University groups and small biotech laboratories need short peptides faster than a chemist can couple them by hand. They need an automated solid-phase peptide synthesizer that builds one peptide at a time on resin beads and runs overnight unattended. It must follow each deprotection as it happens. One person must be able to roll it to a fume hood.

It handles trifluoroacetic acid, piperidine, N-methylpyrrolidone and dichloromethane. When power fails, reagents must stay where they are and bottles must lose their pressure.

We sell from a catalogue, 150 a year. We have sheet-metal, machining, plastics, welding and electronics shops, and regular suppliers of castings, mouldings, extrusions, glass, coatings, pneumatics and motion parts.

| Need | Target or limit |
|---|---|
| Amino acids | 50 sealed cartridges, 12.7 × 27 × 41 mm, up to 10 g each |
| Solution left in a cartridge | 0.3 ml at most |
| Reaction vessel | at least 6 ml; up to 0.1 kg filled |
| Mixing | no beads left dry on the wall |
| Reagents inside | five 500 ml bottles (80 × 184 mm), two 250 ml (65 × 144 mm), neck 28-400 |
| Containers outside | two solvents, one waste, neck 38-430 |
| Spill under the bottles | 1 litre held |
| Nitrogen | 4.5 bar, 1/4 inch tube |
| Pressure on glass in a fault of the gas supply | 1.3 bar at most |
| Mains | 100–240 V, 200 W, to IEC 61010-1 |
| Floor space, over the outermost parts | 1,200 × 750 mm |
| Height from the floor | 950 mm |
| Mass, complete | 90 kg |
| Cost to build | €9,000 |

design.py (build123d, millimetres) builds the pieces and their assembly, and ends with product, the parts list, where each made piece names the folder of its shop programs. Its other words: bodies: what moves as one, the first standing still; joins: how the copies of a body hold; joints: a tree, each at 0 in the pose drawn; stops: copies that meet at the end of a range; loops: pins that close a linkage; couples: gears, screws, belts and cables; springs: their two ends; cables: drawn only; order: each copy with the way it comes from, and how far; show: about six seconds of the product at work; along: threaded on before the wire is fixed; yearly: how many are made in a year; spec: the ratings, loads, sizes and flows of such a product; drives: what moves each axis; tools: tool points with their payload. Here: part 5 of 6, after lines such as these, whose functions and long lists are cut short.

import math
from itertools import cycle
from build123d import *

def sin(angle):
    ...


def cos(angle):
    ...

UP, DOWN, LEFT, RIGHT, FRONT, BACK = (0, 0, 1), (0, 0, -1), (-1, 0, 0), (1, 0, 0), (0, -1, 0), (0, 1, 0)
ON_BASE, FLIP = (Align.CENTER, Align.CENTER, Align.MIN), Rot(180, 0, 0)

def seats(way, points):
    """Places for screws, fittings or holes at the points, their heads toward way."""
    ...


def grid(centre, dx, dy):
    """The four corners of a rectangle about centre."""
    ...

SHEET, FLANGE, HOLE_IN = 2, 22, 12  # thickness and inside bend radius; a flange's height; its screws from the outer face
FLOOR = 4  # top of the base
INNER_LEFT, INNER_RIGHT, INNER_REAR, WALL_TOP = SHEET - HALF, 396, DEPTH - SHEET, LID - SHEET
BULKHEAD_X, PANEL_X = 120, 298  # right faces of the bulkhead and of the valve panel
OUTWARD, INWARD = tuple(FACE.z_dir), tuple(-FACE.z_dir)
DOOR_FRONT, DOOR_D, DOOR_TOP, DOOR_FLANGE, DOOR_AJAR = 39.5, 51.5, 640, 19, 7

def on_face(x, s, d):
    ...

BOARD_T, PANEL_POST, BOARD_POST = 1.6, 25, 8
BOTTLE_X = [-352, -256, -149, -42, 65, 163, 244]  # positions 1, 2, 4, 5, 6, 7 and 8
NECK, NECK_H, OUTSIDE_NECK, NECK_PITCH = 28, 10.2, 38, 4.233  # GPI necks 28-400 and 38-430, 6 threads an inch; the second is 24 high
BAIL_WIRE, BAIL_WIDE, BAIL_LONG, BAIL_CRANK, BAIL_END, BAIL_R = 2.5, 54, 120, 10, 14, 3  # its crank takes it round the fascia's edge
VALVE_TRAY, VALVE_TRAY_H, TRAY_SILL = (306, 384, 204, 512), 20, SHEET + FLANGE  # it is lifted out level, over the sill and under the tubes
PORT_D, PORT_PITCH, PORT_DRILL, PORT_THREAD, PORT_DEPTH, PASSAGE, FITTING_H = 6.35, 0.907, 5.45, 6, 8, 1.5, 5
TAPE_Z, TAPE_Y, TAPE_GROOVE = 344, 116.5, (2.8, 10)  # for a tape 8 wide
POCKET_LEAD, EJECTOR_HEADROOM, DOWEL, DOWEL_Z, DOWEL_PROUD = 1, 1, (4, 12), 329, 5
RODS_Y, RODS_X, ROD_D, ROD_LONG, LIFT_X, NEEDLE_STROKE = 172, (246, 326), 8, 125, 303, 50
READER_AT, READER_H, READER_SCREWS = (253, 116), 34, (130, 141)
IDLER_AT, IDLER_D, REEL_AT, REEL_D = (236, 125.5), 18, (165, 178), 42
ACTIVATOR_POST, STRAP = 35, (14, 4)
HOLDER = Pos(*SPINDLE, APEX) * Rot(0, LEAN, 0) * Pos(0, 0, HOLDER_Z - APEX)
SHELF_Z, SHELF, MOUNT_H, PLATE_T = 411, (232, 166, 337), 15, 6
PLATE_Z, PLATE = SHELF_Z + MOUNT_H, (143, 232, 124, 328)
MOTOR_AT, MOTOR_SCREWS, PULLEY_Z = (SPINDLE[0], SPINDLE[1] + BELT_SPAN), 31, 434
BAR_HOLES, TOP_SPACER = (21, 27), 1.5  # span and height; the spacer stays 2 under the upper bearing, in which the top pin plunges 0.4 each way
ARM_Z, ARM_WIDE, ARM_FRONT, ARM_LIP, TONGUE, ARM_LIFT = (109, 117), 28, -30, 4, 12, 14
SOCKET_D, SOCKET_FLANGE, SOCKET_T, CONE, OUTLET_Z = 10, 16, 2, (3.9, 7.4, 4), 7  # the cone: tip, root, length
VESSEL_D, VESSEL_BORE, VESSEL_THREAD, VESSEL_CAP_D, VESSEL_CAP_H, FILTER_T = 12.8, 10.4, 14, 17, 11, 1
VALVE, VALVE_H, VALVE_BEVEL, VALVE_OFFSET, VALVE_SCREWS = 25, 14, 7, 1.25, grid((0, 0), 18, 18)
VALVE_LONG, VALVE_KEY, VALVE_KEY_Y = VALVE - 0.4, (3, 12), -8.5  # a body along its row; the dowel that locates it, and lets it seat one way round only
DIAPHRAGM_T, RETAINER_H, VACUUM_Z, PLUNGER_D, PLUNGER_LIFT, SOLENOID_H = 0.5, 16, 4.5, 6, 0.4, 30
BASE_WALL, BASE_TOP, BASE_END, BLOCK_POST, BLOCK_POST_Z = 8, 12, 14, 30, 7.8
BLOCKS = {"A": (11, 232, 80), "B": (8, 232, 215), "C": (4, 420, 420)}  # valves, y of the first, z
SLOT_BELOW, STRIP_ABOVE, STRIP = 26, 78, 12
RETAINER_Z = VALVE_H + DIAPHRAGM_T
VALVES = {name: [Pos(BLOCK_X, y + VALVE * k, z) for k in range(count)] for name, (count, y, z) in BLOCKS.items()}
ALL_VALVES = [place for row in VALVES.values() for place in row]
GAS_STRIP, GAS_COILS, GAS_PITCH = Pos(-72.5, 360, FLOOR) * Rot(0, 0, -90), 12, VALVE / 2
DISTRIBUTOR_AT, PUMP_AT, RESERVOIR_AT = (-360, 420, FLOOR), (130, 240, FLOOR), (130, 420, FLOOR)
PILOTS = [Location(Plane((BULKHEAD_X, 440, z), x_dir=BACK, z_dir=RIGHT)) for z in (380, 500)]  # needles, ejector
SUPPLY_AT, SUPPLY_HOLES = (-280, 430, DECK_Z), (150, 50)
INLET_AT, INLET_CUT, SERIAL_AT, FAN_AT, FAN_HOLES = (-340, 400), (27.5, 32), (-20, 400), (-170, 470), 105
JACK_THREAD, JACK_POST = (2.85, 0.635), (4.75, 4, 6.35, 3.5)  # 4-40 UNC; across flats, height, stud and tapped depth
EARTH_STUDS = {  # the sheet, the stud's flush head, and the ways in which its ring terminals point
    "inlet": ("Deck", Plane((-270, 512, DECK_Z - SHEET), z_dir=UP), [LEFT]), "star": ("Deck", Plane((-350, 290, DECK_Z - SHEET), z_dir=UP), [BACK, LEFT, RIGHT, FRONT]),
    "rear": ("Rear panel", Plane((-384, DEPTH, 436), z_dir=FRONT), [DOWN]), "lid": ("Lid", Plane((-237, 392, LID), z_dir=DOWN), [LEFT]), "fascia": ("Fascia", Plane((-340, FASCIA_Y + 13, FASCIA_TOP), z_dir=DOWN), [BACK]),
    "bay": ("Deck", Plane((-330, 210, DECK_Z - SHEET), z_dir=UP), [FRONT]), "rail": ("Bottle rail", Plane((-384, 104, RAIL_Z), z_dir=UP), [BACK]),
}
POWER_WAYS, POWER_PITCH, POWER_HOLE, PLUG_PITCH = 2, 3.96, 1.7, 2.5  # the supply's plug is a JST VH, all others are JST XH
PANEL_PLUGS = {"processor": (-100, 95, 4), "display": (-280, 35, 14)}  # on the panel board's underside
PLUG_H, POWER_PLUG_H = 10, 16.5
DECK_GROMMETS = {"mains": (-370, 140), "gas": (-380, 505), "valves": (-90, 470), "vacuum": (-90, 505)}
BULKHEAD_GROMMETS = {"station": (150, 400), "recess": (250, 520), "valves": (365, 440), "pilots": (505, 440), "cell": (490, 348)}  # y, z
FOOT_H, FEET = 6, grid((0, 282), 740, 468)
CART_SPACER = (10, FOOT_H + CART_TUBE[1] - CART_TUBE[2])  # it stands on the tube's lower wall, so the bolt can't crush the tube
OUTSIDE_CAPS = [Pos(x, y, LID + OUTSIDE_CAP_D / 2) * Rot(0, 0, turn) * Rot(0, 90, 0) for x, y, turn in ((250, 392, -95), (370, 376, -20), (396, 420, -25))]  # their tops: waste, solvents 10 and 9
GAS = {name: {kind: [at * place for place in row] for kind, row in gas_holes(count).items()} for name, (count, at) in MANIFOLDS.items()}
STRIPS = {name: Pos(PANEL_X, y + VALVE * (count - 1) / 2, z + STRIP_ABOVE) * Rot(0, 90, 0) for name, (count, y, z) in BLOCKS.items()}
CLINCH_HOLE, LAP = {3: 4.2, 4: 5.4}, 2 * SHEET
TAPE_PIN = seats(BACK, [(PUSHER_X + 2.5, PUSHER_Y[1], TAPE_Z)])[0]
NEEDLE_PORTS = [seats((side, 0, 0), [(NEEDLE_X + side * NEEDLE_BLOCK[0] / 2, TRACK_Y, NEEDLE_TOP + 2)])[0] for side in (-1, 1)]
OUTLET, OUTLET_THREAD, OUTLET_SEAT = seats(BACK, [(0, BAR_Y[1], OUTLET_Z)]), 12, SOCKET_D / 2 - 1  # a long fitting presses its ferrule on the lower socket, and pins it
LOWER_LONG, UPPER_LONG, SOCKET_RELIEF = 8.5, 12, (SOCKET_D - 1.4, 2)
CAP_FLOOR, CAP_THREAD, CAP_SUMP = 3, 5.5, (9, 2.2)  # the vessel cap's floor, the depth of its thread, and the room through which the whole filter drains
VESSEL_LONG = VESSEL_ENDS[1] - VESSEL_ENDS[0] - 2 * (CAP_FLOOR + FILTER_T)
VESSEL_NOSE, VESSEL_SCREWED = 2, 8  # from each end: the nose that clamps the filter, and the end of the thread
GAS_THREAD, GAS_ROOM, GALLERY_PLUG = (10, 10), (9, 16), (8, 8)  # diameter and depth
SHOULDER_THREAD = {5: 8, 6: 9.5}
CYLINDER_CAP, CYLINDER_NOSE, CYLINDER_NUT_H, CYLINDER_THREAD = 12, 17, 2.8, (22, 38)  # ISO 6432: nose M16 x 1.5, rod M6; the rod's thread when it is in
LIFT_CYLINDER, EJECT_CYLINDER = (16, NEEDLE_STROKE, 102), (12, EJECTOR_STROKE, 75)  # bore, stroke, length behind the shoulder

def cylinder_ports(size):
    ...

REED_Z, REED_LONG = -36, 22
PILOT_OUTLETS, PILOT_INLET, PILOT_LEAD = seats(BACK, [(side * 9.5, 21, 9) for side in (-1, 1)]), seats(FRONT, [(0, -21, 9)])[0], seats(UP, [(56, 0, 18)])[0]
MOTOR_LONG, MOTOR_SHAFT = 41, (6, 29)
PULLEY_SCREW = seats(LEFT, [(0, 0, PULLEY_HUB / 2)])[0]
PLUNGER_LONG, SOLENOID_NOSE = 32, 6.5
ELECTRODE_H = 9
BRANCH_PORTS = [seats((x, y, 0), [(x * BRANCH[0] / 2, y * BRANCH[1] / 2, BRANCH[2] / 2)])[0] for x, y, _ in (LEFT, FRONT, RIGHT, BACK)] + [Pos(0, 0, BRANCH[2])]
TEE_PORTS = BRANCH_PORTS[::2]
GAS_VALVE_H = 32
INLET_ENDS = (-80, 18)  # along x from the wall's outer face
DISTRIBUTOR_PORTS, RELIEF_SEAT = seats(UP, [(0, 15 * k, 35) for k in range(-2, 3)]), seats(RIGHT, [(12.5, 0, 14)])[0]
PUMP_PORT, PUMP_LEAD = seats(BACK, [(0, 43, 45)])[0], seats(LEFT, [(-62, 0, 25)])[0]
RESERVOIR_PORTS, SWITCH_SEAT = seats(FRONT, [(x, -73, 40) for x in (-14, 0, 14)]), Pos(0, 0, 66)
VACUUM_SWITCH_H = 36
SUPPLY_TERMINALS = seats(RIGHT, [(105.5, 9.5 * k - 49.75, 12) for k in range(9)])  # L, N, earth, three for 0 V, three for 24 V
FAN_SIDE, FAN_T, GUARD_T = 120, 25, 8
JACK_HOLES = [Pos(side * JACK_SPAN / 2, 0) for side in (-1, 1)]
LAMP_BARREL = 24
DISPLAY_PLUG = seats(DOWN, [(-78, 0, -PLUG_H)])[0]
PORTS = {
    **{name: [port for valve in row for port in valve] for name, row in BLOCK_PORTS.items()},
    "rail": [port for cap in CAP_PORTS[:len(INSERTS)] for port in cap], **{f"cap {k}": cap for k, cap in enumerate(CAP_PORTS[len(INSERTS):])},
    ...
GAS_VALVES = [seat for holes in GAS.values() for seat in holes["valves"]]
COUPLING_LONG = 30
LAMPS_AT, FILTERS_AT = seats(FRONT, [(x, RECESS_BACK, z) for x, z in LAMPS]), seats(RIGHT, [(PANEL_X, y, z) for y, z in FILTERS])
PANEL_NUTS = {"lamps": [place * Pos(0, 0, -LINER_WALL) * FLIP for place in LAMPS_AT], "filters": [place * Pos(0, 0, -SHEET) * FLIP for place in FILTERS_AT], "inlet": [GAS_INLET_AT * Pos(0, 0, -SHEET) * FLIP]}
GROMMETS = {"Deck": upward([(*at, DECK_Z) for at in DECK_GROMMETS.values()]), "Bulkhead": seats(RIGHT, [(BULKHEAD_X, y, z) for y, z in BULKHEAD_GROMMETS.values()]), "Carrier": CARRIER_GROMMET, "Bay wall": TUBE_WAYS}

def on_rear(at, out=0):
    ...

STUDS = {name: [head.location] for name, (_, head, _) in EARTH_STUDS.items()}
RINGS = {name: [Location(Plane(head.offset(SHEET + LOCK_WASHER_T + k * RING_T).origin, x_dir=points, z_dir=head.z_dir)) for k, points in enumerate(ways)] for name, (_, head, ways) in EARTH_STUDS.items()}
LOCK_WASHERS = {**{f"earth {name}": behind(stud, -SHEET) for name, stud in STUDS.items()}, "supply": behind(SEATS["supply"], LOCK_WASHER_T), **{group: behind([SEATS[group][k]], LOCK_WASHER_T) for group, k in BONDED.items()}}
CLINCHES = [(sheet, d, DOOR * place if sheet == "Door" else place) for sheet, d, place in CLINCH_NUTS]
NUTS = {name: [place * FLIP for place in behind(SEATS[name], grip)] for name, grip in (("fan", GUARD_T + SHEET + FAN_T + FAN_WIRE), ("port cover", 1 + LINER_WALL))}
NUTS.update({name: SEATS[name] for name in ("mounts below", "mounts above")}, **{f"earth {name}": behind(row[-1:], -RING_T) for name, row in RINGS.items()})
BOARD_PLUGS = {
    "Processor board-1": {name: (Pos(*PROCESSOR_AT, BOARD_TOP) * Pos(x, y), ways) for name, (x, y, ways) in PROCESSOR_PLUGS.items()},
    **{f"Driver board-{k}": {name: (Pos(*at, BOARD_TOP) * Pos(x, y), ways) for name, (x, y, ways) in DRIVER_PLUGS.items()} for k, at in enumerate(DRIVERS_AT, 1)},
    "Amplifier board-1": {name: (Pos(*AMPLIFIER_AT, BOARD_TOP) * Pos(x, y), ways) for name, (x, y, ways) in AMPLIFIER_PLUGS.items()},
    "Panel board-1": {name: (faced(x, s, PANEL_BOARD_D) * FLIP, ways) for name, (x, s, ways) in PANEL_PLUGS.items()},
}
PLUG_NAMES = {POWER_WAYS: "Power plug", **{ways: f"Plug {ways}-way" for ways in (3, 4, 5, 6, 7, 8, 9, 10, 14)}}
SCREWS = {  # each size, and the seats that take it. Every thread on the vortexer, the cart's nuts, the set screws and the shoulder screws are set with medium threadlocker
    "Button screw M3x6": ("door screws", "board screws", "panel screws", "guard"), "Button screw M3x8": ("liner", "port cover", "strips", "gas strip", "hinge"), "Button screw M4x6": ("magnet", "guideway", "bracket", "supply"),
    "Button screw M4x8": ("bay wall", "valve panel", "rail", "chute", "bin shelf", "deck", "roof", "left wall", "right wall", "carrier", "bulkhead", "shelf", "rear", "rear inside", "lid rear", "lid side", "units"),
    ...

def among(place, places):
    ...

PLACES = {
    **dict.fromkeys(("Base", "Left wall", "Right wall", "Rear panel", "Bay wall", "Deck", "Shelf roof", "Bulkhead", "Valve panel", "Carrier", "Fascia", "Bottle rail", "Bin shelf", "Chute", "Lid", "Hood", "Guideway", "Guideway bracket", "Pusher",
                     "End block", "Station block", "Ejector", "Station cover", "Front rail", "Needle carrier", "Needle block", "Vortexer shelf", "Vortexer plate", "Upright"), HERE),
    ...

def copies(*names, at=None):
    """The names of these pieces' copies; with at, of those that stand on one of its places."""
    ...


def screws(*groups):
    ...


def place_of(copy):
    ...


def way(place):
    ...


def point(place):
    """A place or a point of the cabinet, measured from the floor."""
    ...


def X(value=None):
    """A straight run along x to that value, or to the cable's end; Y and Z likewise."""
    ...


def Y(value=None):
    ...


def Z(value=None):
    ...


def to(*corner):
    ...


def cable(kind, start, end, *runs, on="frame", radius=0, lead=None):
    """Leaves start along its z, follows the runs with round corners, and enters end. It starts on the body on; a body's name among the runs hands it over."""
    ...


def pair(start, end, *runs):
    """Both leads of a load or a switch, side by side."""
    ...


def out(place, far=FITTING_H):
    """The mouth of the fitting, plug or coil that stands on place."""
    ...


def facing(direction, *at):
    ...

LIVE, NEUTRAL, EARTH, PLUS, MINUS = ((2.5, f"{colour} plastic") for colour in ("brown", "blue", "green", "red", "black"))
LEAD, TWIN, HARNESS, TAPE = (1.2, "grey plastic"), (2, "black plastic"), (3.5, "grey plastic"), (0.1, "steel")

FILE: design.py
def wires():
    cpu, one, two, three, amplifier, keypad = ({name: out(place, POWER_PLUG_H if ways == POWER_WAYS else PLUG_H) for name, (place, ways) in plugs.items()} for plugs in BOARD_PLUGS.values())
    supply = [Pos(SUPPLY_AT) * terminal for terminal in SUPPLY_TERMINALS]
    (coil_x, coil_y), (dry_x, dry_y) = (DECK_GROMMETS[name] for name in ("valves", "vacuum"))
    (feed_y, feed_z), (lamp_y, lamp_z), (wet_y, wet_z), (pilot_y, pilot_z), (cell_y, cell_z) = BULKHEAD_GROMMETS.values()
    strips = {name: place * FLIP for name, place in STRIPS.items()}
    lift, eject = ([at * facing(DOWN, -(size[0] + 1.3) / 2 - 2.5, 0, REED_Z) for at in PLACES[name]] for name, size in (("Lift switch", LIFT_CYLINDER), ("Eject switch", EJECT_CYLINDER)))
    sockets = [GAS_STRIP * Pos(0, GAS_PITCH * (k - (GAS_COILS - 1) / 2), STRIP) for k in (3, 5, 7, 9, 11, 2, 4, 6, 8, 10, 1, 0)]  # in the order of the gas valves

    def beside(plug, shift):
        return plug * Pos(shift, 0)

    return [
        cable(MINUS, supply[3], beside(cpu["supply"], POWER_PITCH / 2), X(-142), Z(392), Y(), X()), cable(PLUS, supply[6], beside(cpu["supply"], -POWER_PITCH / 2), X(-138), Z(396), Y(), X()),
        *pair(facing(DOWN, FAN_AT[0], INNER_REAR - FAN_T + 2, FAN_AT[1] - FAN_SIDE / 2), beside(three["loads"], -5), Z(392), X(60), Y(), X()),
        cable(HARNESS, cpu["serial"], on_rear(SERIAL_AT, -SHEET - 12) * FLIP, Z(366), Y(340), Z(), Y(490), X()), cable(HARNESS, cpu["amplifier"], amplifier["processor"], Z(386), Y(340), X(-110), Y(), X()),
        cable(HARNESS, cpu["drivers"], one["in"], Z(372), X(-100), Y(), X()), cable(HARNESS, one["out"], two["in"], Z(360), Y()), cable(HARNESS, two["out"], three["in"], Z(360), Y()),
        cable(HARNESS, keypad["processor"], cpu["panel"], to(*on_face(*PANEL_PLUGS["processor"][:2], 75)), Y(), X()), cable(LEAD, keypad["display"], PLACES["Display"][0] * DISPLAY_PLUG),
        cable(HARNESS, facing(DOWN, *MOTOR_AT, PLATE_Z - MOTOR_LONG), cpu["motor"], Z(368), X(150), Y(feed_y + 3), Z(feed_z + 2), X(), Y()),
        cable(HARNESS, facing(LEFT, READER_AT[0] - 6, 136, 361), cpu["reader"], X(160), Z(feed_z - 2), to(140, feed_y - 2, feed_z - 2), X(), Z(372), Y()),
        *pair(eject[1], beside(cpu["sensors"], -2 * PLUG_PITCH), Y(280), Z(336), X(136), Y(feed_y - 4), Z(feed_z + 3), X(), Y()), *pair(lift[1], cpu["sensors"], Z(270), Y(194), X(dry_x), Y(dry_y + 4), Z(384), Y(236), X(), Y()),
        *pair(eject[0], beside(cpu["sensors"], -2 * PLUG_PITCH), Y(300), Z(340), X(142), Y(feed_y + 4), Z(feed_z - 2), X(), Y()),
        *pair(lift[0], cpu["sensors"], Z(262), X(dry_x - 3), Y(dry_y), Z(380), Y(240), X(), Y()),
        *pair(out(Pos(RESERVOIR_AT) * SWITCH_SEAT, VACUUM_SWITCH_H), beside(cpu["sensors"], 2 * PLUG_PITCH), Z(160), X(dry_x + 3), Y(dry_y), Z(366), Y(245), X(), Y()),
        *pair(Pos(PUMP_AT) * PUMP_LEAD, beside(three["loads"], 5), X(56), Z(166), Y(dry_y - 4), X(dry_x), Z(370), X(50), Y(), X()),
        cable(HARNESS, GAS_STRIP * facing(BACK, 0, GAS_PITCH * GAS_COILS / 2 + STRIP, STRIP / 2), three["valves"], X(30), Z(100), X(coil_x), Y(coil_y), Z(376), Y(), X()),
        cable(HARNESS, strips["A"], one["valves"], X(274), Y(404), Z(412), X(180), Z(wet_z - 1), Y(wet_y - 4), X(70), Y(), X()),
        cable(HARNESS, strips["B"], beside(two["valves"], -5), X(262), Y(410), Z(wet_z + 4), X(164), Y(wet_y), X(70), Y(325), X(), Y()),
        cable(HARNESS, strips["C"], beside(two["valves"], 10), X(200), Z(wet_z - 5), Y(wet_y + 5), X(100), Z(400), X(), Y()),
        *[lead for k, place in enumerate(PILOTS) for lead in pair(place * PILOT_LEAD, beside(two["loads"], 5 * k), X(150), Z(pilot_z + 4 * k - 2), Y(pilot_y), X(96 - 4 * k), Z(410 + 4 * k), X(), Y())],
        *[lead for k, place in enumerate(LAMPS_AT) for lead in pair(out(place, -LAMP_BARREL) * FLIP, beside(one["loads"], 5 * k), Y(lamp_y + 2 - 4 * k), Z(lamp_z), X(), Y())],
        *[cable(LEAD, out(place, ELECTRODE_H), beside(amplifier["cell"], 5 * k - 2.5), Z(382), X(251 + 3 * k), Y(cell_y + 3 * k - 1.5), Z(cell_z), X(80), Z(360), X(), Y()) for k, place in enumerate(PLACES["Electrode"])],
        *[lead for place in PLACES["Solenoid"] for lead in pair(out(place, SOLENOID_H), facing(RIGHT, PANEL_X + STRIP, place.position.Y, place.position.Z - RETAINER_Z - RETAINER_H + STRIP_ABOVE), Z())],
        *[lead for place, socket in zip(GAS_VALVES, sockets) for lead in pair(out(place, GAS_VALVE_H), socket, to(None, None, 76))],
    ]


def tape():
    """The pusher's tape: from its pin along the groove, round the idler, and back to the reel."""
    span = Vector(REEL_AT) - Vector(IDLER_AT)
    r, reel = IDLER_D / 2 + TAPE[0], REEL_D / 2 + TAPE[0]
    last = math.degrees(math.atan2(span.Y, span.X) - math.acos((r - reel) / span.length))
    rim = [("frame", IDLER_AT, r, -90 + (last + 90) * k / 3) for k in range(4)] + [("reel", REEL_AT, reel, last)]
    start = ["pusher", point((TAPE_PIN.position.X + 1, IDLER_AT[1] - r, TAPE_Z)), list(RIGHT)]
    return {"d": TAPE[0], "finish": TAPE[1], "through": [start] + [[body, point((x + radius * cos(a), y + radius * sin(a), TAPE_Z)), [-sin(a), cos(a), 0]] for body, (x, y), radius, a in rim]}


# ---- What each piece is
def made(material, finish, **more):
    return {"material": material, "finish": finish, **more}


def bought(name, material, finish, grams, *threads, **more):
    return {"bought": name, "material": material, "finish": finish, "grams": grams, **({"threads": list(threads)} if threads else {}), **more}


def thread(male, d, pitch, z0, z1, place=Pos()):
    """Along the z of place, from z0 to z1."""
    return {"male": male, "d": d, "pitch": pitch, **{end: [round(value, 3) for value in (place * Pos(0, 0, z)).position] for end, z in (("from", z0), ("to", z1))}}


def tapped(d, pitch, depth, places):
    return [thread(False, d, pitch, 0, -depth, place) for place in places]


def standoff(d, pitch, across, long, stud, depth):
    return bought(f"brass standoff M{d} x {long} with a stud of {stud}", "brass", "nickel", round(0.0073 * across ** 2 * long, 1), thread(True, d, pitch, 0, -stud), thread(False, d, pitch, long, long - depth))


def cylinder(size, grams):
    name = f"round air cylinder {size[0]} x {size[1]}, ISO 6432, magnetic piston, with two reed switches 24 V"
    return (bought(name, "stainless steel 304 and aluminium", "aluminium", grams[0], thread(True, 16, 1.5, 0, CYLINDER_NOSE), *tapped(5, 0.8, 5, cylinder_ports(size))),
            bought(name, "stainless steel", "chrome", grams[1], thread(True, 6, 1, *CYLINDER_THREAD)), bought(name, "PA6", "black plastic", 6))


def strip(count, pitch=VALVE):
    ends = seats(DOWN, [(0, side * (pitch * count + STRIP) / 2, 0) for side in (-1, 1)])
    return bought(f"connector rail for {count} coils, 24 V 2 A, with threaded inserts", "PA6", "black plastic", pitch * count / 5, *tapped(3, 0.5, 8, ends))


def shoulder_screw(d, long, grams):
    return bought(f"shoulder screw {d} x {long}, M{d - 1}", "stainless steel", "stainless steel", grams, thread(True, d - 1, {5: 0.7, 6: 0.8}[d], 0, -SHOULDER_THREAD[d]))


def ported(name, material, finish, grams, long=PORT_THREAD):
    return bought(name, material, finish, grams, thread(True, PORT_D, PORT_PITCH, 0, -long))


STEEL, ALLOY, STAINLESS, ACETAL = "steel DC01", "aluminium 6061-T6", "stainless steel 304", "acetal (POM)"
WETTED_RUBBER = "rubber FFKM"  # perfluorinated: plain FKM swells in the solvents
BEIGE, ZINC, ANODISED, WHITE, MILKY, BLACK = "#d2d1bb paint", "zinc steel", "aluminium", "#eeeee6 plastic", "#dfe3d6 plastic", "black plastic"
G_EIGHTH = 9.73, 0.907
HINGE, CASTOR = "lift-off flag hinge 40 x 40 x 1.5, right, screwed, 8 kg a pair", "swivel castor with side brake, stem 100 x 32, M12 x 25, 80 kg"
MOTOR, REEL = "brushless motor 42 mm, 24 V 26 W, 0.0625 N m, 4000 rpm, with driver and tacho", "constant-force spring reel 7 N, with 1000 mm of stainless tape 8 x 0.1, its end an eye"
SOLENOID, FAN, ROCKER = "tubular solenoid 24 V 3 W, closed by its 8 N spring, M14 x 1, with its O-ring", "axial fan 120 x 120 x 25 with its brushless motor, 24 V 3 W, 135 m3/h", "rectangular rocker switch 32 x 25, cut-out 30.2 x 22.2, 2-pole, 16 A 250 V"
ROD_END, SUPPLY = "spherical bearing with M6 stud, bore 6, its ball of dry-running bearing plastic", "enclosed power supply 100-240 V to 24 V 200 W, 8.8 A, 215 x 115 x 30, with its terminal cover"
COLUMN, CLEVIS, FLANGELESS = "borosilicate column 26 x 2 with fused frit", "clevis M6 with its pin, DIN 71752", "flangeless fitting 1/4-28 with ferrule, for "

PIECES = {
    **dict.fromkeys(("Base", "Left wall", "Right wall", "Rear panel", "Bay wall", "Fascia", "Bin shelf", "Lid", "Hood", "Door"), made(STEEL, BEIGE)),
    **dict.fromkeys(("Deck", "Shelf roof", "Bulkhead", "Valve panel", "Bottle rail", "Vortexer shelf", "Guideway bracket"), made(STEEL, ZINC)), "Carrier": made(STEEL, "black paint"),
    **dict.fromkeys(("Chute", "Station cover", "Needle guard", "Activator strap", "Bail", "Long needle", "Short needle", "Clamp spring"), made(STAINLESS, "stainless steel")),
    **dict.fromkeys(("Bezel", "Lower frame"), made("ABS", BEIGE)), **dict.fromkeys(("Bezel boss", "Frame boss"), made("ABS", "#d2d1bb plastic")),
    **dict.fromkeys(("Liner", "Floor collar", "Tray", "Valve tray", "Port cover"), made("PP", "#e6e9de plastic")), **dict.fromkeys(("Bottle cap", "Outside cap"), made("PP", MILKY)),
    "Door pad": made("foam", "black foam"), "Overlay": made("PET", "#a9b3b2 plastic"), "Display window": made("acrylic", "clear"), "Key mat": made("silicone", "#e4e6dc rubber"),
    **dict.fromkeys(("Panel board", "Processor board", "Driver board", "Amplifier board"), made("FR4", "green")),
    **dict.fromkeys(("Cap insert", "Outside insert", "Needle block", "Valve body", "Waste manifold", "Cell body", "Lower socket", "Activator plug"), made("PTFE", WHITE)),
    "Upper socket": made("PTFE", WHITE, threads=[thread(True, SOCKET_D, 1, -UPPER_LONG, -SOCKET_RELIEF[1])]), "Clamp arm": made(ALLOY, ANODISED, threads=[thread(False, SOCKET_D, 1, *ARM_Z)]),
    "Vessel cap": made("PTFE", MILKY, threads=[thread(False, VESSEL_THREAD, 1, VESSEL_CAP_H, VESSEL_CAP_H - CAP_THREAD)]),
    "Reaction vessel": made("PTFE", MILKY, threads=[thread(True, VESSEL_THREAD, 1, a, b) for a, b in ((VESSEL_NOSE, VESSEL_SCREWED), (VESSEL_LONG - VESSEL_NOSE, VESSEL_LONG - VESSEL_SCREWED))]),
    **dict.fromkeys(("Bottle gasket", "Outside gasket", "Diaphragm"), made(WETTED_RUBBER, "black rubber")), "Splash ring": made(WETTED_RUBBER, "#8a979c rubber"),
    **dict.fromkeys(("Pusher", "End block", "Latch", "Front rail", "Bail block", "Tape idler"), made(ACETAL, BLACK)), "Ejector": made(ACETAL, WHITE),
    "Guideway": made("aluminium 6063-T6", "#aab4b8 aluminium"), **dict.fromkeys(("Valve base A", "Valve base B", "Valve base C"), made("aluminium 6063-T6", ANODISED)),
    **dict.fromkeys(("Station block", "Needle carrier", "Needle clamp", "Vortexer plate", "Spindle housing", "Upright", "Holder foot", "Holder bar", "Activator cap", "Retainer"), made(ALLOY, ANODISED)),
    **dict.fromkeys(("Gas manifold", "Acid manifold"), made("stainless steel 316", "stainless steel")), **dict.fromkeys(("Spindle", "Spindle spacer"), made("stainless steel 303", "stainless steel")), "Eccentric": made("brass C360", "brass"), "Drive cup": made("phosphor bronze", "phosphor bronze"),
    **dict.fromkeys(("Cart rail", "Cart tie", "Cart bush"), made("mild steel S235", "chrome")),

    **{name: {"bought": ("ISO4762 " if name.startswith("Cap") else "ISO7380 ") + name.split()[-1], "finish": "blackened steel" if name.startswith("Black") else "stainless steel"} for name in SCREWS},
    **{f"Set screw {size}": {"bought": f"ISO4026 {size}"} for size in ("M3x4", "M4x6", "M10x6")}, "Thin nut M6": {"bought": "ISO4035 M6"}, **{f"Nut {size}": {"bought": f"ISO4032 {size}"} for size in ("M3", "M4", "M6")}, "Arm pin": {"bought": "ISO2338 3x30"}, **{name: {"bought": f"ISO2338 {d}x{long}"} for name, (d, long) in (("Dowel", DOWEL), ("Valve dowel", VALVE_KEY))},
    **dict.fromkeys(("Spindle bearing inner", "Spindle bearing outer"), {"bought": "BEARING 608"}), **dict.fromkeys(("Cup bearing inner", "Cup bearing outer"), {"bought": "BEARING 6903"}),
    "Valve seal": {"bought": "ORING 9x1.5", "material": "rubber FKM"}, "Activator seal": {"bought": "ORING 18x2", "material": WETTED_RUBBER}, **dict.fromkeys(("Needle seal", "Vessel seal"), {"bought": "ORING 2x1", "material": WETTED_RUBBER}), "Foot": {"bought": f"FOOT 20x{FOOT_H}"},
    **{f"Clinch nut M{d}": {"bought": f"CLINCH M{d}"} for d in CLINCH_HOLE}, "Board standoff": {"bought": f"STANDOFF M3x{BOARD_POST + SHEET}"}, "Earth stud": {"bought": "STUD M4x12"},
    "Tape pin": bought("grooved pin 2 x 8, round head, steel, ISO 8746", "steel", "steel", 0.25), "Cylinder nut": bought("hex lock nut M16x1.5, 19 across flats, 2.8 high", "brass", "nickel", 2.8, thread(False, 16, 1.5, 0, CYLINDER_NUT_H)),
    "Latch screw": shoulder_screw(5, 10, 4), "Idler screw": shoulder_screw(5, 16, 5), "Top pin": shoulder_screw(6, 16, 7),
    "Panel standoff": standoff(3, 0.5, 5.5, PANEL_POST, 6, 6), "Block standoff": standoff(5, 0.8, 8, BLOCK_POST, 8, 10), "Activator spacer": bought(f"round spacer M4 x {ACTIVATOR_POST}, plain, outside 8", STAINLESS, "stainless steel", 10),
    "Coupling nut": bought("coupling nut M6 x 30, 10 across flats", "steel", ZINC, 14, thread(False, 6, 1, 0, COUPLING_LONG)),
    "Ring nut": bought("lock nut M20 x 1.5, 24 across flats", "PA6", WHITE, 1.5, thread(False, 20, 1.5, 0, 5)), "Panel nut": bought("panel nut M12 x 1, 15 across flats", "brass", "nickel", 1.7, thread(False, 12, 1, 0, 2.5)),
    "Insert circlip": bought("shaft circlip DIN 471 25 x 1.2, groove 23.9 x 1.3", "stainless spring steel 301", "stainless steel", 1.8),
    "Spring stack": bought("six disc springs 6 x 3.2 x 0.3, in three pairs back to back, 2.25 high when free", "stainless steel 301", "stainless steel", 0.3),
    "Top spacer": bought(f"round spacer M6 x {TOP_SPACER}, bore 6.2, outside 10", STAINLESS, "stainless steel", 0.6), "Cart spacer": bought(f"round spacer M6 x {CART_SPACER[1]}, bore 6.4, outside {CART_SPACER[0]}", "steel", ZINC, 8.9),
    "Stem cap": bought("domed cover cap 22 x 5, self-adhesive", "ABS", "chrome", 1), "Door pull": bought("flush pull 38 x 88, snap-in, cut-out 30 x 80, 2 mm panel", "ABS", "#d2d1bb plastic", 12),
    "Shim": bought("shim ring 8 x 12 x 1, steel", "steel", "steel", 0.5), "Guide rod": bought(f"stainless shaft {ROD_D} h6 x {ROD_LONG}, hardened and ground", "stainless steel 420", "chrome", 49),
    "Guide bush": bought("flanged composite bush 8 x 10 x 9.5, flange 15", "steel", "tin", 2.8), "Grommet": bought("rubber grommet for a 25 mm hole, 25 x 19, 2 mm panel", "rubber", "black rubber", 2.8, flexible=True),
    "Hole plug": bought("hole plug 16 mm, domed head 20, panel 0.8 to 3.2", "PA6", MILKY, 0.9, flexible=True),
    "Rubber mount": bought("rubber buffer mount 15 x 15 M4, two studs 10 mm", "rubber", "black rubber", 8, thread(True, 4, 0.7, 0, -10), thread(True, 4, 0.7, MOUNT_H, MOUNT_H + 10)),
    "Door magnet": bought("NdFeB pot magnet 16 x 20, tapped M4, 45 N", "steel", ZINC, 30, thread(False, 4, 0.7, 0, 8)), "Frame leaf": bought(HINGE, STAINLESS, "stainless steel", 12), "Door leaf": bought(HINGE, STAINLESS, "stainless steel", 8),
    "Castor head": bought(CASTOR, "steel", ZINC, 82, thread(True, 12, 1.75, 0, 25)), "Castor fork": bought(CASTOR, "steel", ZINC, 155), "Castor wheel": bought(CASTOR, "PA6", "#23386e plastic", 230),
    **dict(zip(("Lift cylinder", "Lift rod", "Lift switch"), cylinder(LIFT_CYLINDER, (80, 33)))), **dict(zip(("Eject cylinder", "Eject rod", "Eject switch"), cylinder(EJECT_CYLINDER, (62, 24)))),
    "Throttle elbow": bought("push-in elbow with throttle, M5, 4 mm tube, 10 bar", "brass", "nickel", 6, thread(True, 5, 0.8, 0, -4)),
    "Clevis": bought(CLEVIS, "steel", ZINC, 15, thread(False, 6, 1, 0, 12)), "Clevis pin": bought(CLEVIS, "steel", ZINC, 4),
    "Pilot valve": bought("pneumatic solenoid valve 5/2, 4 mm push-in ports, 24 V DC 2.5 W", "aluminium", ANODISED, 120), "Reader": bought("barcode reader head, 5 V 0.5 W", "ABS", BLACK, 25),
    "Reel post": bought(REEL, "stainless steel", "stainless steel", 30, thread(True, 6, 1, 0, -10)), "Reel drum": bought(REEL, "acetal (POM)", BLACK, 40),
    "Motor": bought(MOTOR, "steel", "black paint", 240, *tapped(3, 0.5, 5, [Pos(x, y) for x, y in grid((0, 0), MOTOR_SCREWS, MOTOR_SCREWS)])), "Motor shaft": bought(MOTOR, "steel", "steel", 70),
    "Motor pulley": bought("timing pulley HTD 3M, 20 teeth, 9 mm belt, bore 6", ALLOY, ANODISED, 10, thread(False, 3, 0.5, 7, 3, PULLEY_SCREW)),
    "Spindle pulley": bought("timing pulley HTD 3M, 30 teeth, 9 mm belt, bore 8", ALLOY, ANODISED, 24, thread(False, 4, 0.7, 10, 4, PULLEY_SCREW)),
    "Belt": bought("timing belt HTD 3M, 9 wide, endless, 300 long, 100 teeth", "rubber", "black rubber", 6, flexible=True),
    "Rod end": bought(ROD_END, "steel", ZINC, 13, thread(True, 6, 1, 14, 36, seats(BACK, [(0, 0, 0)])[0])), "Rod end ball": bought(ROD_END, "PEEK", BLACK, 1),
    "Solenoid": bought(SOLENOID, "steel", ZINC, 70, thread(True, 14, 1, 0, -SOLENOID_NOSE)), "Plunger": bought(SOLENOID, "stainless steel 430", "stainless steel", 7),
    "Fitting": ported(FLANGELESS + "1/16 inch tube", "PTFE", "#b8926a plastic", 0.6), "Black fitting": ported(FLANGELESS + "1/16 inch tube, black", "PTFE", BLACK, 0.6), "Wide fitting": ported(FLANGELESS + "1/8 inch tube", "PTFE", WHITE, 0.5),
    "Long fitting": ported(FLANGELESS + "1/16 inch tube, extra long", "PTFE", "#b8926a plastic", 1.5, OUTLET_THREAD - 2), "Port plug": ported("port plug 1/4-28", "PTFE", BLACK, 0.7),
    "Safety valve": ported("relief valve 1 bar, orifice 3 mm, 1/4-28", "stainless steel 316", "stainless steel", 14), "Electrode": ported("platinum electrode 1 mm, sealed in a 1/4-28 fitting", "PTFE", BLACK, 1),
    "Check valve": ported("check valve 0.07 bar, 1/4-28, with nut and ferrule for 1/16 inch tube", "PTFE", "#b8926a plastic", 2.2), "Gas branch": bought("five-port manifold 1/4-28", "PTFE", WHITE, 40, *tapped(PORT_D, PORT_PITCH, PORT_THREAD, BRANCH_PORTS)),
    "Vent check valve": ported("outlet check valve 0.02 bar, 1/4-28, with nut and ferrule for 1/16 inch tube", "PTFE", WHITE, 2.2), "Gas tee": bought("three-port manifold 1/4-28", "PTFE", WHITE, 41, *tapped(PORT_D, PORT_PITCH, PORT_THREAD, TEE_PORTS)),
    "Cable tie": bought("cable tie 2.5 x 100, nylon, 80 N", "PA66", MILKY, 0.3, flexible=True),
    "Inlet filter": bought("solvent inlet filter 10 um, with nut and ferrule for 1/8 inch tube", "PTFE", "#b8926a plastic", 4),
    "Vacuum tee": bought("banjo tee M3 with its sealing rings, two barbs for 1/8 inch tube", "brass", "nickel", 1.6, thread(True, 3, 0.5, 0, -4.5)),
    "Large bottle": bought("amber glass bottle 500 ml, neck 28-400", "glass", "#3c170a plastic", 290),
    "Small bottle": bought("amber glass bottle 250 ml, neck 28-400", "glass", "#3c170a plastic", 180),
    "Bin": bought("tub 90 x 126 x 150", "PP", MILKY, 95), "Cartridge": bought("amino acid cartridge, 1 mmol", "PP", "copper", 6, prop=True), "Adapter": bought("D-sub 25 gender changer", "zinc", "nickel", 38, prop=True),
    "Activator glass": bought(COLUMN, "glass", "clear", 40), "Frit": bought(COLUMN, "glass", WHITE, 2), "Vessel filter": bought("porous PTFE filter disc 11.5 x 1", "PTFE", WHITE, 0.2),
    "Line filter": bought("in-line filter 10 um, bulkhead M12 x 1, with ferrules for 1/16 inch tube", "PTFE", WHITE, 14, thread(True, 12, 1, 0, -12)),
    **{name: bought(f"cartridge solenoid valve 2/2, PTFE, {state} at rest, M10 x 1, with its O-ring, 24 V 2 W", "steel", ZINC, 60, thread(True, GAS_THREAD[0], 1, 0, -GAS_THREAD[1])) for name, state in (("Gas valve", "closed"), ("Vent valve", "open"))},
    "Gallery plug": bought("screw plug DIN908 M8x1, hexagon socket 4, with its PTFE sealing ring", "stainless steel 316", "stainless steel", 5, thread(True, GALLERY_PLUG[0], 1, 0, -GALLERY_PLUG[1])),
    "Gas inlet": bought("bulkhead union M12 x 1 with check valve, 1/4 inch tube outside, 4 mm push-in port inside", "stainless steel 316", "chrome", 75, thread(True, 12, 1, 0, -INLET_ENDS[1])),
    "Regulator": bought("precision pressure regulator 0.05 to 0.8 bar, panel thread M20 x 1.5, push-in ports 4 mm in and 1/8 inch out", "zinc", "black paint", 290, thread(True, 20, 1.5, 0, 12)),
    "Gauge": bought("back-entry pressure gauge 40, 0 to 1.6 bar, G1/8", "brass", "black paint", 72, thread(True, *G_EIGHTH, 0, -10)),
    "Gauge socket": bought("push-in connector G1/8 female, 4 mm tube", "brass", "nickel", 14, thread(False, *G_EIGHTH, 0, 10)),
    "Distributor": bought("gas distributor, five 4 mm push-in ports and G1/8, 10 bar", "aluminium", ANODISED, 160, *tapped(*G_EIGHTH, 9, [RELIEF_SEAT])),
    "Relief valve": bought("relief valve 5.5 bar, G1/8", "brass", "brass", 35, thread(True, *G_EIGHTH, 0, -8)), "Vacuum pump": bought("diaphragm vacuum pump 24 V 7 W, 600 mbar, 1/8 inch push-in port", "aluminium", "dark grey paint", 380),
    "Reservoir": bought("vacuum reservoir 0.3 l with check valve, three 1/8 inch push-in ports and G1/8", "stainless steel 304", "stainless steel", 420, *tapped(*G_EIGHTH, 10, [SWITCH_SEAT])),
    "Vacuum switch": bought("vacuum switch 440 mbar, 24 V, G1/8", "brass", "brass", 55, thread(True, *G_EIGHTH, 0, -8)),
    "Power supply": bought(SUPPLY, "aluminium", ANODISED, 660, *tapped(4, 0.7, 4, seats(DOWN, [(x, y, 0) for x, y in grid((0, 0), *SUPPLY_HOLES)]))),
    "Mains inlet": bought("IEC appliance inlet C14, 10 A, with fuse T 3.15 A, snap-in, 2 mm panel", "PA6", BLACK, 17), "Switch housing": bought(ROCKER, "PA6", BLACK, 11.6), "Rocker": bought(ROCKER, "PA6", BLACK, 3.9),
    "Switch boot": bought("insulating boot for a rocker switch 30 x 22", "rubber", "black rubber", 6), "Inlet boot": bought("insulating boot for a fused IEC inlet", "rubber", "black rubber", 10), "Terminal cover": bought(SUPPLY, "PC V0", "clear", 6),
    "Fan frame": bought(FAN, "PBT-GF30", BLACK, 102), "Fan rotor": bought(FAN, "PBT-GF30", BLACK, 70), "Fan filter": bought("fan guard with filter mat, 120 mm", "ABS", BLACK, 45),
    "Fan guard": bought("wire finger guard, 120 mm", "steel", "chrome", 26), "Lock washer": bought("serrated lock washer M4, DIN 6798 A", "spring steel", ZINC, 0.15),
    "Serial socket": bought("D-sub 9 socket, flange tapped 4-40 UNC", "steel", "nickel", 9, *tapped(*JACK_THREAD, 4.5, JACK_HOLES)),
    "Jack post": bought("D-sub female jack post 4-40 UNC, for a 2 mm panel", "brass", "nickel", 0.8, thread(True, *JACK_THREAD, 0, -JACK_POST[2]), *tapped(*JACK_THREAD, JACK_POST[3], [Pos(0, 0, JACK_POST[1])])),
    "Ring terminal": bought("crimp ring terminal M4, blue, 1.5-2.5 mm2, for the earth wire", "copper", "tin", 0.8), "Lamp": bought("panel lamp 12 mm, LED, white, 24 V DC 0.5 W", "brass", "nickel", 12, thread(True, 12, 1, 0, -22)),
    "Cable clip": bought("self-adhesive cable clip 20 x 20", "PA6", WHITE, 1.4), "Strip 12-way": strip(GAS_COILS, GAS_PITCH), "Strip 11-way": strip(11), "Strip 8-way": strip(8), "Strip 4-way": strip(4),
    **{name: bought(f"keyed header with plug, {ways} ways, 2.5 mm, 3 A", "PA6", WHITE, round(0.3 * ways, 1)) for ways, name in PLUG_NAMES.items() if ways != POWER_WAYS},
    "Power plug": bought(f"locking header with plug, JST VH, {POWER_WAYS} ways, 3.96 mm, 10 A", "PA6", WHITE, 1.5),
    "Display": bought("character LCD module 40 x 2, 182 x 33.5, 5 V", "glass", "#dfe9b8 plastic", 75), "Contrast slider": bought("slide potentiometer 10k, 15 mm travel", "PA6", BLACK, 3),
}
for piece_name, entry in PIECES.items():
    if "bought" not in entry:
        PIECES[piece_name] = {"folder": piece_name.lower().replace(" ", "_"), **entry}


# ---- Order of assembly
def put(names, direction, travel):
    return [{"put": names, "from": [round(value, 4) for value in direction], "travel": travel}]


def slide(names, *path):
    return [{"put": names, "path": [list(move) for move in path]}]


def fit(names, travel=20, sense=1):
    """Each copy goes in along its own z, those that point the same way in one step."""
    ways = {}
    for name in names:
        ways.setdefault(tuple(sense * value + 0.0 for value in way(place_of(name))), []).append(name)
    return [step for direction, row in ways.items() for step in put(row, direction, travel)]


def drive(*groups):
    """The screws of each group, after its serrated washers."""
    long = ("fan", "reader", "valves", "manifolds", "end block", "pilots", "activator", "caps", "cart")
    return [step for group in groups for step in fit(copies("Lock washer", at=LOCK_WASHERS.get(group, [])), 10) + fit(screws(group), 52 if group in long else 27)]


def group(name, first, steps):
    return [{"group": name, "steps": [{"put": first}] + steps}]


def pressed_in(name):
    """The clinch nuts of that sheet, and its studs and standoffs, which come from the other side."""
    studs = [stud for key, row in STUDS.items() for stud in row if EARTH_STUDS[key][0] == name]
    return copies("Clinch nut M3", "Clinch nut M4", at=[place for sheet, _, place in CLINCHES if sheet == name]), copies("Earth stud", at=studs) + copies("Board standoff") * (name == "Deck")


def sheet_group(name, steps=()):
    nuts, studs = pressed_in(name)
    return group(name, [f"{name}-1"], fit(nuts, 5) + fit(studs, 13, -1) + fit(copies("Grommet", at=GROMMETS.get(name, [])), 10) + list(steps))


def earth(stud):
    rings = [step for ring in copies("Ring terminal", at=RINGS[stud]) for step in fit([ring], 11)]
    return fit(copies("Lock washer", at=LOCK_WASHERS[f"earth {stud}"]), 11) + rings + fit(copies("Nut M4", at=NUTS[f"earth {stud}"]), 11)


def plumb(ports):
    return fit(copies("Fitting", "Wide fitting", "Port plug", "Safety valve", "Check valve", "Vent check valve", at=PORTS[ports]), 10)


def nth(name, *numbers):
    return [f"{name}-{k}" for k in numbers]


def valve_block(name):
    row = [k for k, place in enumerate(ALL_VALVES, 1) if among(place, VALVES[name])]
    corners = [4 * k - j for k in row for j in range(4)]
    steps = put(nth("Valve dowel", *row), DOWN, 15) + [step for piece in ("Valve body", "Diaphragm", "Valve seal", "Retainer") for step in put(nth(piece, *row), UP, 30)] + put(nth("Spring stack", *corners), UP, 10) + put(nth("Cap screw M3x30", *corners), UP, 35)
    steps += [step for k in row for step in put([f"Solenoid-{k}", f"Plunger-{k}"], UP, 30)]
    first = 2 * list(BLOCKS).index(name) + 1
    return group(f"block {name}", [f"Valve base {name}-1"], steps + put(nth("Vacuum tee", *row), RIGHT, 10) + plumb(name) + fit(nth("Block standoff", first, first + 1), 12))


def board(name):
    return fit(copies(*PLUG_NAMES.values(), at=[place for place, _ in BOARD_PLUGS[name].values()]), 12)


def screw_in(bottle, *path):
    """A bottle comes along the path, and is screwed up into its cap."""
    return [{**slide([bottle], (0, 0, -14), *path)[0], "lead": NECK_PITCH, "at": point(place_of(bottle))}]


SWIVEL = "Outside insert", "Outside gasket", "Insert circlip"


def outside_cap(k):
    insert, gasket, clip = (nth(name, k + 1) for name in SWIVEL)
    return group(f"cap {k}", [f"Outside cap-{k + 1}"], fit(insert, 55, -1) + fit(gasket, 35, -1) + fit(clip) + plumb(f"cap {k}"))


CART_STEPS = group("cart", ["Cart rail-1"], put(copies("Cart tie"), BACK, 20) + put(["Cart rail-2"], BACK, 20) + put(copies("Cart bush"), DOWN, 30)
                   + [step for k in range(1, 5) for step in put([f"Castor {part}-{k}" for part in ("head", "fork", "wheel")], DOWN, 35)] + put(copies("Stem cap"), UP, 10) + put(copies("Cart spacer"), UP, 25)) + [{"put": ["@cart"]}]

FLOOR_STEPS = (
    sheet_group("Base", put(copies("Foot"), DOWN, 10) + put(["Strip 12-way-1"], UP, 30) + drive("gas strip")) + put(["@Base"], UP, 30) + drive("cart") + fit(copies("Nut M6"), 15)
    + sheet_group("Bay wall") + put(["@Bay wall"], UP, 30) + drive("bay wall") + sheet_group("Bin shelf") + put(["@Bin shelf"], UP, 40) + drive("bin shelf") + put(["Chute-1"], FRONT, 60) + drive("chute")
    + [step for name in BLOCKS for step in valve_block(name)] + group("cell", ["Cell body-1"], put(copies("Electrode"), UP, 20) + plumb("cell"))
    + sheet_group("Valve panel", put(["Strip 11-way-1", "Strip 8-way-1", "Strip 4-way-1"], RIGHT, 20) + drive("strips") + put(copies("Line filter"), RIGHT, 30) + fit(copies("Panel nut", at=PANEL_NUTS["filters"]))
            + put(["@cell"], LEFT, 30) + drive("cell") + [step for name in BLOCKS for step in put([f"@block {name}"], RIGHT, 30)] + drive("blocks"))
    + put(["@Valve panel"], UP, 40) + drive("valve panel")
    + [step for name, body in zip(GAS, copies("Gas manifold", "Acid manifold")) for step in group(name, [body], put(copies("Gas valve", "Vent valve", at=GAS[name]["valves"]), UP, 20) + fit(copies("Gallery plug", at=GAS[name]["ends"]), 10) + plumb(name))
       + put([f"@{name}"], UP, 40)] + drive("manifolds")
    + [step for name in ("branch", "tee") for k in (1, 2) for step in group(f"{name} {k}", [f"Gas {name}-{k}"], plumb(f"{name} {k}")) + put([f"@{name} {k}"], UP, 30)] + drive("branch")
    + put(copies("Distributor", "Vacuum pump", "Reservoir"), UP, 40) + drive("units") + fit(copies("Relief valve", "Vacuum switch"))
    + sheet_group("Bottle rail", earth("rail") + put(copies("Cap insert"), DOWN, 20) + put(copies("Bottle gasket"), DOWN, 10) + put(copies("Bottle cap"), DOWN, 20) + drive("caps") + plumb("rail"))
    + put(["@Bottle rail"], FRONT, 140) + drive("rail")
    + sheet_group("Fascia", earth("fascia") + put(copies("Cable clip"), BACK, 10) + put(["Switch housing-1", "Rocker-1"], FRONT, 35) + put(["Switch boot-1"], BACK, 20)) + put(["@Fascia"], FRONT, 50) + drive("fascia")
    + put(["Bail-1"], DOWN, 20) + slide(["Bail block-1"], (0, 6, 0), (0, 0, -30)) + drive("bail"))
STATION_STEPS = (
    group("needle block", ["Needle block-1"], put(copies("Needle seal"), DOWN, 5) + put(copies("Long needle", "Short needle"), DOWN, 10) + plumb("needles"))
    + group("head", ["Needle carrier-1"], put(copies("Guide rod"), DOWN, 20) + put(["@needle block"], FRONT, 30) + drive("needle block") + put(["Needle clamp-1"], FRONT, 10) + drive("clamp"))
    + sheet_group("Station cover", put(["Front rail-1"], DOWN, 10) + drive("front rail") + put(["Needle guard-1"], FRONT, 10) + drive("guard"))
    + group("station", ["Station block-1"], fit(copies("Guide bush", "Dowel"), 15) + put(copies("Lift cylinder", "Lift rod", "Lift switch"), DOWN, 100) + put(["Cylinder nut-1"], UP, 90) + put(["Thin nut M6-1"], UP, 25) + put(["Coupling nut-1"], UP, 20)
            + put(copies("Eject cylinder", "Eject rod", "Eject switch"), BACK, 80) + fit(copies("Throttle elbow"), 10) + put(["Cylinder nut-2"], FRONT, 130) + put(["Thin nut M6-2"], FRONT, 90) + put(["Clevis-1"], FRONT, 90) + put(["Ejector-1"], FRONT, 70)
            + put(["Clevis pin-1"], UP, 40) + put(copies("Reader", "Tape idler"), UP, 50) + drive("reader") + put(["Idler screw-1"], UP, 30) + put(["@Station cover"], UP, 50) + drive("cover") + put(["@head"], UP, 70) + drive("lift")))
VORTEXER_STEPS = (
    group("shaft", ["Spindle-1"], put(["Spindle bearing inner-1", "Spindle bearing outer-1"], UP, 80) + put(["Spindle spacer-1"], UP, 75))  # the lower bearing is pressed on by its inner ring
    + group("spindle", ["Spindle housing-1"], put(["@shaft"], DOWN, 85) + put(["Spindle bearing inner-2", "Spindle bearing outer-2"], UP, 50))  # and the upper by both rings at once, with the spindle on its head
    + group("drive", ["Vortexer plate-1"], put(["@spindle"], DOWN, 55) + drive("housing") + put(["Motor-1", "Motor shaft-1"], DOWN, 35) + drive("motor") + put(["Shim-1"], UP, 45) + put(copies("Motor pulley", "Spindle pulley"), UP, 45)
            + fit(["Set screw M3x4-1", "Set screw M4x6-1"]) + [{"put": ["Belt-1"], "in_place": "wound"}]  # the endless belt is laid over the pulleys, and the motor slid back
            + put(["Eccentric-1"], UP, 25) + fit(["Set screw M4x6-2"]))
    + sheet_group("Vortexer shelf", put(copies("Rubber mount"), UP, 20) + fit(copies("Nut M4", at=NUTS["mounts below"]), 10))
    + sheet_group("Bulkhead", put(copies("Pilot valve"), RIGHT, 20) + drive("pilots") + put(["@Vortexer shelf"], RIGHT, 20) + drive("shelf")
                  + put(["@drive"], UP, 50) + fit(copies("Nut M4", at=NUTS["mounts above"]), 10)))
DECK_STEPS = (
    STATION_STEPS + VORTEXER_STEPS + group("pusher", ["Pusher-1"], fit(["Tape pin-1"], 10)) + sheet_group("Guideway bracket")
    + sheet_group("Deck", put(["@station"], UP, 130) + put(["Guideway-1"], FRONT, 70) + drive("guideway") + put(["@pusher"], LEFT, 60) + put(["End block-1"], UP, 40) + drive("end block")
            + put(["Latch-1"], UP, 30) + fit(["Latch screw-1"]) + put(["@Guideway bracket"], UP, 20) + drive("bracket") + drive("station") + slide(["Cartridge-1"], (-60, 0, 0), (0, 0, 60))
            + put(["Reel post-1", "Reel drum-1"], UP, 20) + fit(["Thin nut M6-3"]) + put(["Power supply-1", "Terminal cover-1"], UP, 20) + drive("supply") + earth("inlet") + earth("star") + earth("bay")
            + put(copies("Processor board", "Driver board", "Amplifier board"), UP, 20) + [step for name in list(BOARD_PLUGS)[:-1] for step in board(name)] + drive("board screws")
            + put(["@Bulkhead"], UP, 60) + drive("bulkhead"))
    + put(["@Deck"], UP, 240) + drive("deck"))
FRONT_STEPS = (
    sheet_group("Left wall") + put(["@Left wall"], LEFT, 40) + drive("left wall") + put(["Gas inlet-1"], LEFT, 25) + fit(copies("Panel nut", at=PANEL_NUTS["inlet"]), 22)
    + sheet_group("Right wall", put(["Door magnet-1"], RIGHT, 20) + drive("magnet")) + put(["@Right wall"], RIGHT, 40) + drive("right wall")
    + group("frame", ["Lower frame-1"], fit(copies("Frame boss"), 40)) + put(["@frame"], FRONT, 40) + slide(screws("frame")[:3], (0, 180, 0), (15, 0, 0), (0, 340, 0)) + fit(screws("frame")[3:6], 27)
    + slide(screws("frame")[6:], (0, 160, 0), (0, 0, 70), (0, 360, 0)) + put(["Shelf roof-1"], UP, 90) + drive("roof")
    + [step for k in (1, 2) for step in group(f"plug {k}", [f"Activator plug-{k}"], fit([f"Activator seal-{k}"], 12))]
    + group("activator head", ["Activator cap-2"], put(["@plug 2"], DOWN, 25))
    + group("activator", ["Activator cap-1"], put(["@plug 1"], UP, 25) + put(["Activator glass-1", "Frit-1"], UP, 20) + put(["@activator head"], UP, 20) + plumb("activator") + put(["Activator strap-1"], BACK, 10) + put(copies("Activator spacer"), BACK, 10))
    + group("liner", ["Liner-1"], slide(["Floor collar-1"], (0, 0, 5), (0, -160, 0)) + fit(copies("Lamp", "Hole plug"), 30) + fit(copies("Panel nut", at=PANEL_NUTS["lamps"]), 25) + fit(["Port cover-1"]) + drive("port cover") + fit(["Nut M3-1"], 10) + put(["@activator"], FRONT, 130) + drive("activator"))
    + group("keys", ["Panel board-1"], board("Panel board-1") + fit(["Contrast slider-1"]))
    + group("bezel", ["Bezel-1"], fit(copies("Bezel boss"), 50) + put(["Key mat-1"], INWARD, 45) + put(["Overlay-1"], OUTWARD, 10) + put(["Display window-1"], OUTWARD, 10))
    + sheet_group("Carrier", fit(copies("Panel standoff"), 12) + put(["@keys"], OUTWARD, 30) + put(["Display-1"], OUTWARD, 30) + drive("panel screws") + put(["@liner"], OUTWARD, 150) + drive("liner")
            + put(["@bezel"], OUTWARD, 45) + drive("bezel"))
    + slide(["@Carrier"], (0, 0, 25), (0, -230, 0)) + drive("carrier", "bezel right")
    + group("vessel", ["Reaction vessel-1"], fit(copies("Vessel filter"), 10, -1) + fit(copies("Vessel cap"), 15, -1))
    + group("arm", ["Clamp arm-1"], fit(["Upper socket-1"], 15) + fit(["Vessel seal-2", "Black fitting-1"], 10)) + group("cup", ["Drive cup-1"], fit(copies("Cup bearing inner", "Cup bearing outer"), 12, -1) + fit(["Splash ring-1"], 10, -1))
    + group("holder", ["Holder foot-1"], fit(["Lower socket-1", "Holder bar-1"], 15) + drive("holder") + fit(["Vessel seal-1"], 10) + fit(["Long fitting-1"], 32) + put(["@cup"], way(HOLDER * FLIP), 10) + slide(["@vessel"], (0, 0, 4), (0, -40, 0)) + slide(["@arm"], (0, 0, 3.5), (0, -45, 0))
            + fit(["Arm pin-1"], 35) + fit(["Clamp spring-1"], 25) + fit(["Set screw M10x6-1"]))
    + slide(["@holder"], [10 * value for value in way(HOLDER)], (0, -190, 0)) + fit(["Top spacer-1"], 10)
    + group("upright", ["Upright-1"], put(["Thin nut M6-4"], FRONT, 10) + put(["Rod end-1", "Rod end ball-1"], FRONT, 20)) + slide(["@upright"], (0, 10, 0), (0, 0, 260)) + drive("upright") + fit(["Top pin-1"], 40))
CLOSING_STEPS = (
    group("waste", ["Waste manifold-1"], plumb("waste"))
    + sheet_group("Rear panel", earth("rear") + put(["@waste"], FRONT, 20) + drive("waste") + put(copies("Regulator"), FRONT, 40) + fit(copies("Ring nut"), 40) + put(copies("Gauge", "Mains inlet"), BACK, 40) + put(["Inlet boot-1"], FRONT, 25)
            + put(copies("Gauge socket", "Serial socket"), FRONT, 15) + fit(copies("Jack post"), 12) + put(["Fan filter-1"], BACK, 10) + drive("fan") + put(["Fan frame-1", "Fan rotor-1"], FRONT, 40) + fit(["Fan guard-1"], 10) + fit(copies("Nut M4", at=NUTS["fan"]), 10))
    + put(["@Rear panel"], BACK, 70) + drive("rear", "rear inside") + [step for k in (1, 2) for step in put([f"Frame leaf-{k}", f"Door leaf-{k}"], BACK, 20)] + drive("hinge")
    + sheet_group("Lid", slide(["Hood-1"], (0, -40, 0)) + earth("lid")) + put(["@Lid"], UP, 40) + drive("lid rear", "lid side")
    + slide(["Valve tray-1"], (0, 0, TRAY_SILL - FLOOR + 2), (120, 0, 0)) + sheet_group("Door", fit(["Door pad-1"], 30, -1) + fit(["Door pull-1"])) + put(["@Door"], (cos(DOOR_AJAR), sin(DOOR_AJAR), 0), 40) + drive("door screws")
    + slide(["Tray-1"], (0, 0, 36), (33, 0, 0), (0, -170, 0)) + screw_in("Large bottle-2", (0, BAIL_CRANK, 0), (BOTTLE_X[2] - BOTTLE_X[1], 0, 0), (0, -150, 0)) + screw_in("Large bottle-1", (10, 0, 0), (0, -140, 0))
    + [step for name in nth("Large bottle", 3, 4, 5) + copies("Small bottle") for step in screw_in(name, (0, -140, 0))] + put(["Bin-1"], FRONT, 160)
    + [step for k in range(len(OUTSIDE_CAPS)) for step in outside_cap(k) + put([f"@cap {k}"], UP, 40)] + put(copies("Adapter", "Inlet filter", "Cable tie"), UP, 30))

# ---- Bodies, joins and joints
VALVE_NUMBERS = range(1, len(ALL_VALVES) + 1)
BODIES = {
    "frame": ["Base-1"], "pusher": ["Pusher-1", "Tape pin-1"], "latch": ["Latch-1"], "reel": ["Reel drum-1"], "idler": ["Tape idler-1"], "ejector": copies("Ejector", "Cartridge", "Eject rod", "Clevis", "Clevis pin") + ["Thin nut M6-2"],
    "needles": copies("Needle carrier", "Guide rod", "Long needle", "Short needle", "Needle clamp", "Needle block", "Needle seal", "Lift rod", "Coupling nut") + copies("Fitting", at=NEEDLE_PORTS) + ["Thin nut M6-1"] + screws("clamp", "lift", "needle block"),
    "rotor": copies("Motor shaft", "Motor pulley", "Set screw M3x4"), "spindle": copies("Spindle", "Spindle spacer", "Spindle bearing inner", "Shim", "Spindle pulley", "Set screw M4x6", "Eccentric", "Cup bearing inner"),
    "holder": copies("Cup bearing outer", "Drive cup", "Holder foot", "Holder bar", "Lower socket", "Long fitting", "Arm pin", "Set screw M10x6", "Clamp spring", "Top pin", "Top spacer", "Splash ring", "Reaction vessel", "Vessel cap", "Vessel filter") + screws("holder") + ["Vessel seal-1"],
    "arm": copies("Clamp arm", "Upper socket", "Black fitting") + ["Vessel seal-2"], "door": copies("Door", "Door pad", "Door pull", "Door leaf") + screws("door screws") + pressed_in("Door")[0], "bail": ["Bail-1"], "rocker": ["Rocker-1"], "fan": ["Fan rotor-1"],
    **{f"plunger {k}": [f"Plunger-{k}"] for k in VALVE_NUMBERS},
    **{f"insert {k}": [f"{name}-{k + 1}" for name in SWIVEL] + copies("Wide fitting", "Port plug", at=PORTS[f"cap {k}"]) for k in range(len(OUTSIDE_CAPS))},
}


def joined(how, names, host):
    return [[name, host, how] for name in names]


JOINS = [
    *joined("weld", copies("Cart tie") + nth("Cart bush", 1, 3), "Cart rail-1"), *joined("weld", copies("Cart tie") + nth("Cart bush", 2, 4), "Cart rail-2"), ["Hood-1", "Lid-1", "weld"],
    ["Floor collar-1", "Liner-1", "weld"], *[[cap, bush, "glue"] for cap, bush in zip(copies("Stem cap"), nth("Cart bush", 3, 4))], ["Door pull-1", "Door-1", "snap"], ["Switch boot-1", "Switch housing-1", "press"], ["Inlet boot-1", "Mains inlet-1", "press"],
    *joined("glue", copies("Foot"), "Base-1"), *joined("rests", nth("Foot", 1, 3), "Cart rail-1"), *joined("rests", nth("Foot", 2, 4), "Cart rail-2"),
    *joined("glue", copies("Bezel boss", "Overlay", "Display window"), "Bezel-1"), *joined("glue", copies("Frame boss"), "Lower frame-1"), ["Door pad-1", "Door-1", "glue"], *joined("glue", copies("Cable clip"), "Fascia-1"),
    *[[gasket, insert, "press"] for gasket, insert in zip(copies("Bottle gasket", "Outside gasket"), copies("Cap insert", "Outside insert"))], *joined("clamp", copies("Long needle", "Short needle"), "Needle clamp-1"),
    *joined("rests", copies("Tray", "Valve tray"), "Base-1"), ["Bin-1", "Bin shelf-1", "rests"], *joined("rests", copies("Outside cap", "Adapter", "Inlet filter"), "Lid-1"),
    ["Mains inlet-1", "Rear panel-1", "snap"], ["Switch housing-1", "Fascia-1", "snap"], ["Hole plug-1", "Liner-1", "snap"], *[join for name, row in GROMMETS.items() for join in joined("snap", copies("Grommet", at=row), f"{name}-1")],
    *joined("press", copies("Guide rod"), "Needle carrier-1"), *joined("press", copies("Guide bush", "Dowel"), "Station block-1"), ["Tape pin-1", "Pusher-1", "press"],
    *[[f"Valve dowel-{k}", f"Valve base {name}-1", "press"] for name, row in VALVES.items() for k, place in enumerate(ALL_VALVES, 1) if among(place, row)],
    *[join for name in dict.fromkeys([sheet for sheet, _, _ in CLINCHES] + [sheet for sheet, _, _ in EARTH_STUDS.values()]) for join in joined("press", sum(pressed_in(name), []), f"{name}-1")],
    *[[plug, cap, "press"] for plug, cap in zip(copies("Activator plug"), copies("Activator cap"))], ["Splash ring-1", "Drive cup-1", "press"],
    ["Spindle bearing outer-1", "Spindle housing-1", "glue"], ["Spindle bearing outer-2", "Spindle housing-1", "press"], *joined("press", copies("Spindle bearing inner"), "Spindle-1"), ["Cup bearing outer-1", "Drive cup-1", "press"],
    ["Cup bearing inner-1", "Eccentric-1", "rests"],  # a slip fit on the journal, between its shoulder and the top spacer
    *joined("press", ["Drive cup-1", "Lower socket-1"], "Holder foot-1"), ["Arm pin-1", "Holder bar-1", "press"],
    *[[seal, socket, "press"] for seal, socket in zip(copies("Vessel seal"), copies("Lower socket", "Upper socket"))], *[[clip, insert, "snap"] for clip, insert in zip(copies("Insert circlip"), copies("Outside insert"))],
    *[join for name, plugs in BOARD_PLUGS.items() for join in joined("solder", copies(*PLUG_NAMES.values(), at=[place for place, _ in plugs.values()]), name)], ["Contrast slider-1", "Panel board-1", "solder"],
]


def joint(name, kind, at, axis, limits=None, on="frame", moves=None, **more):
    return {"name": name, "type": kind, "on": on, "moves": moves or name, "at": point(at), "axis": list(axis), **({"range": limits} if limits else {}), **more}


DOOR_OPEN, BAIL_SWING = 186, [-1.5, 114]
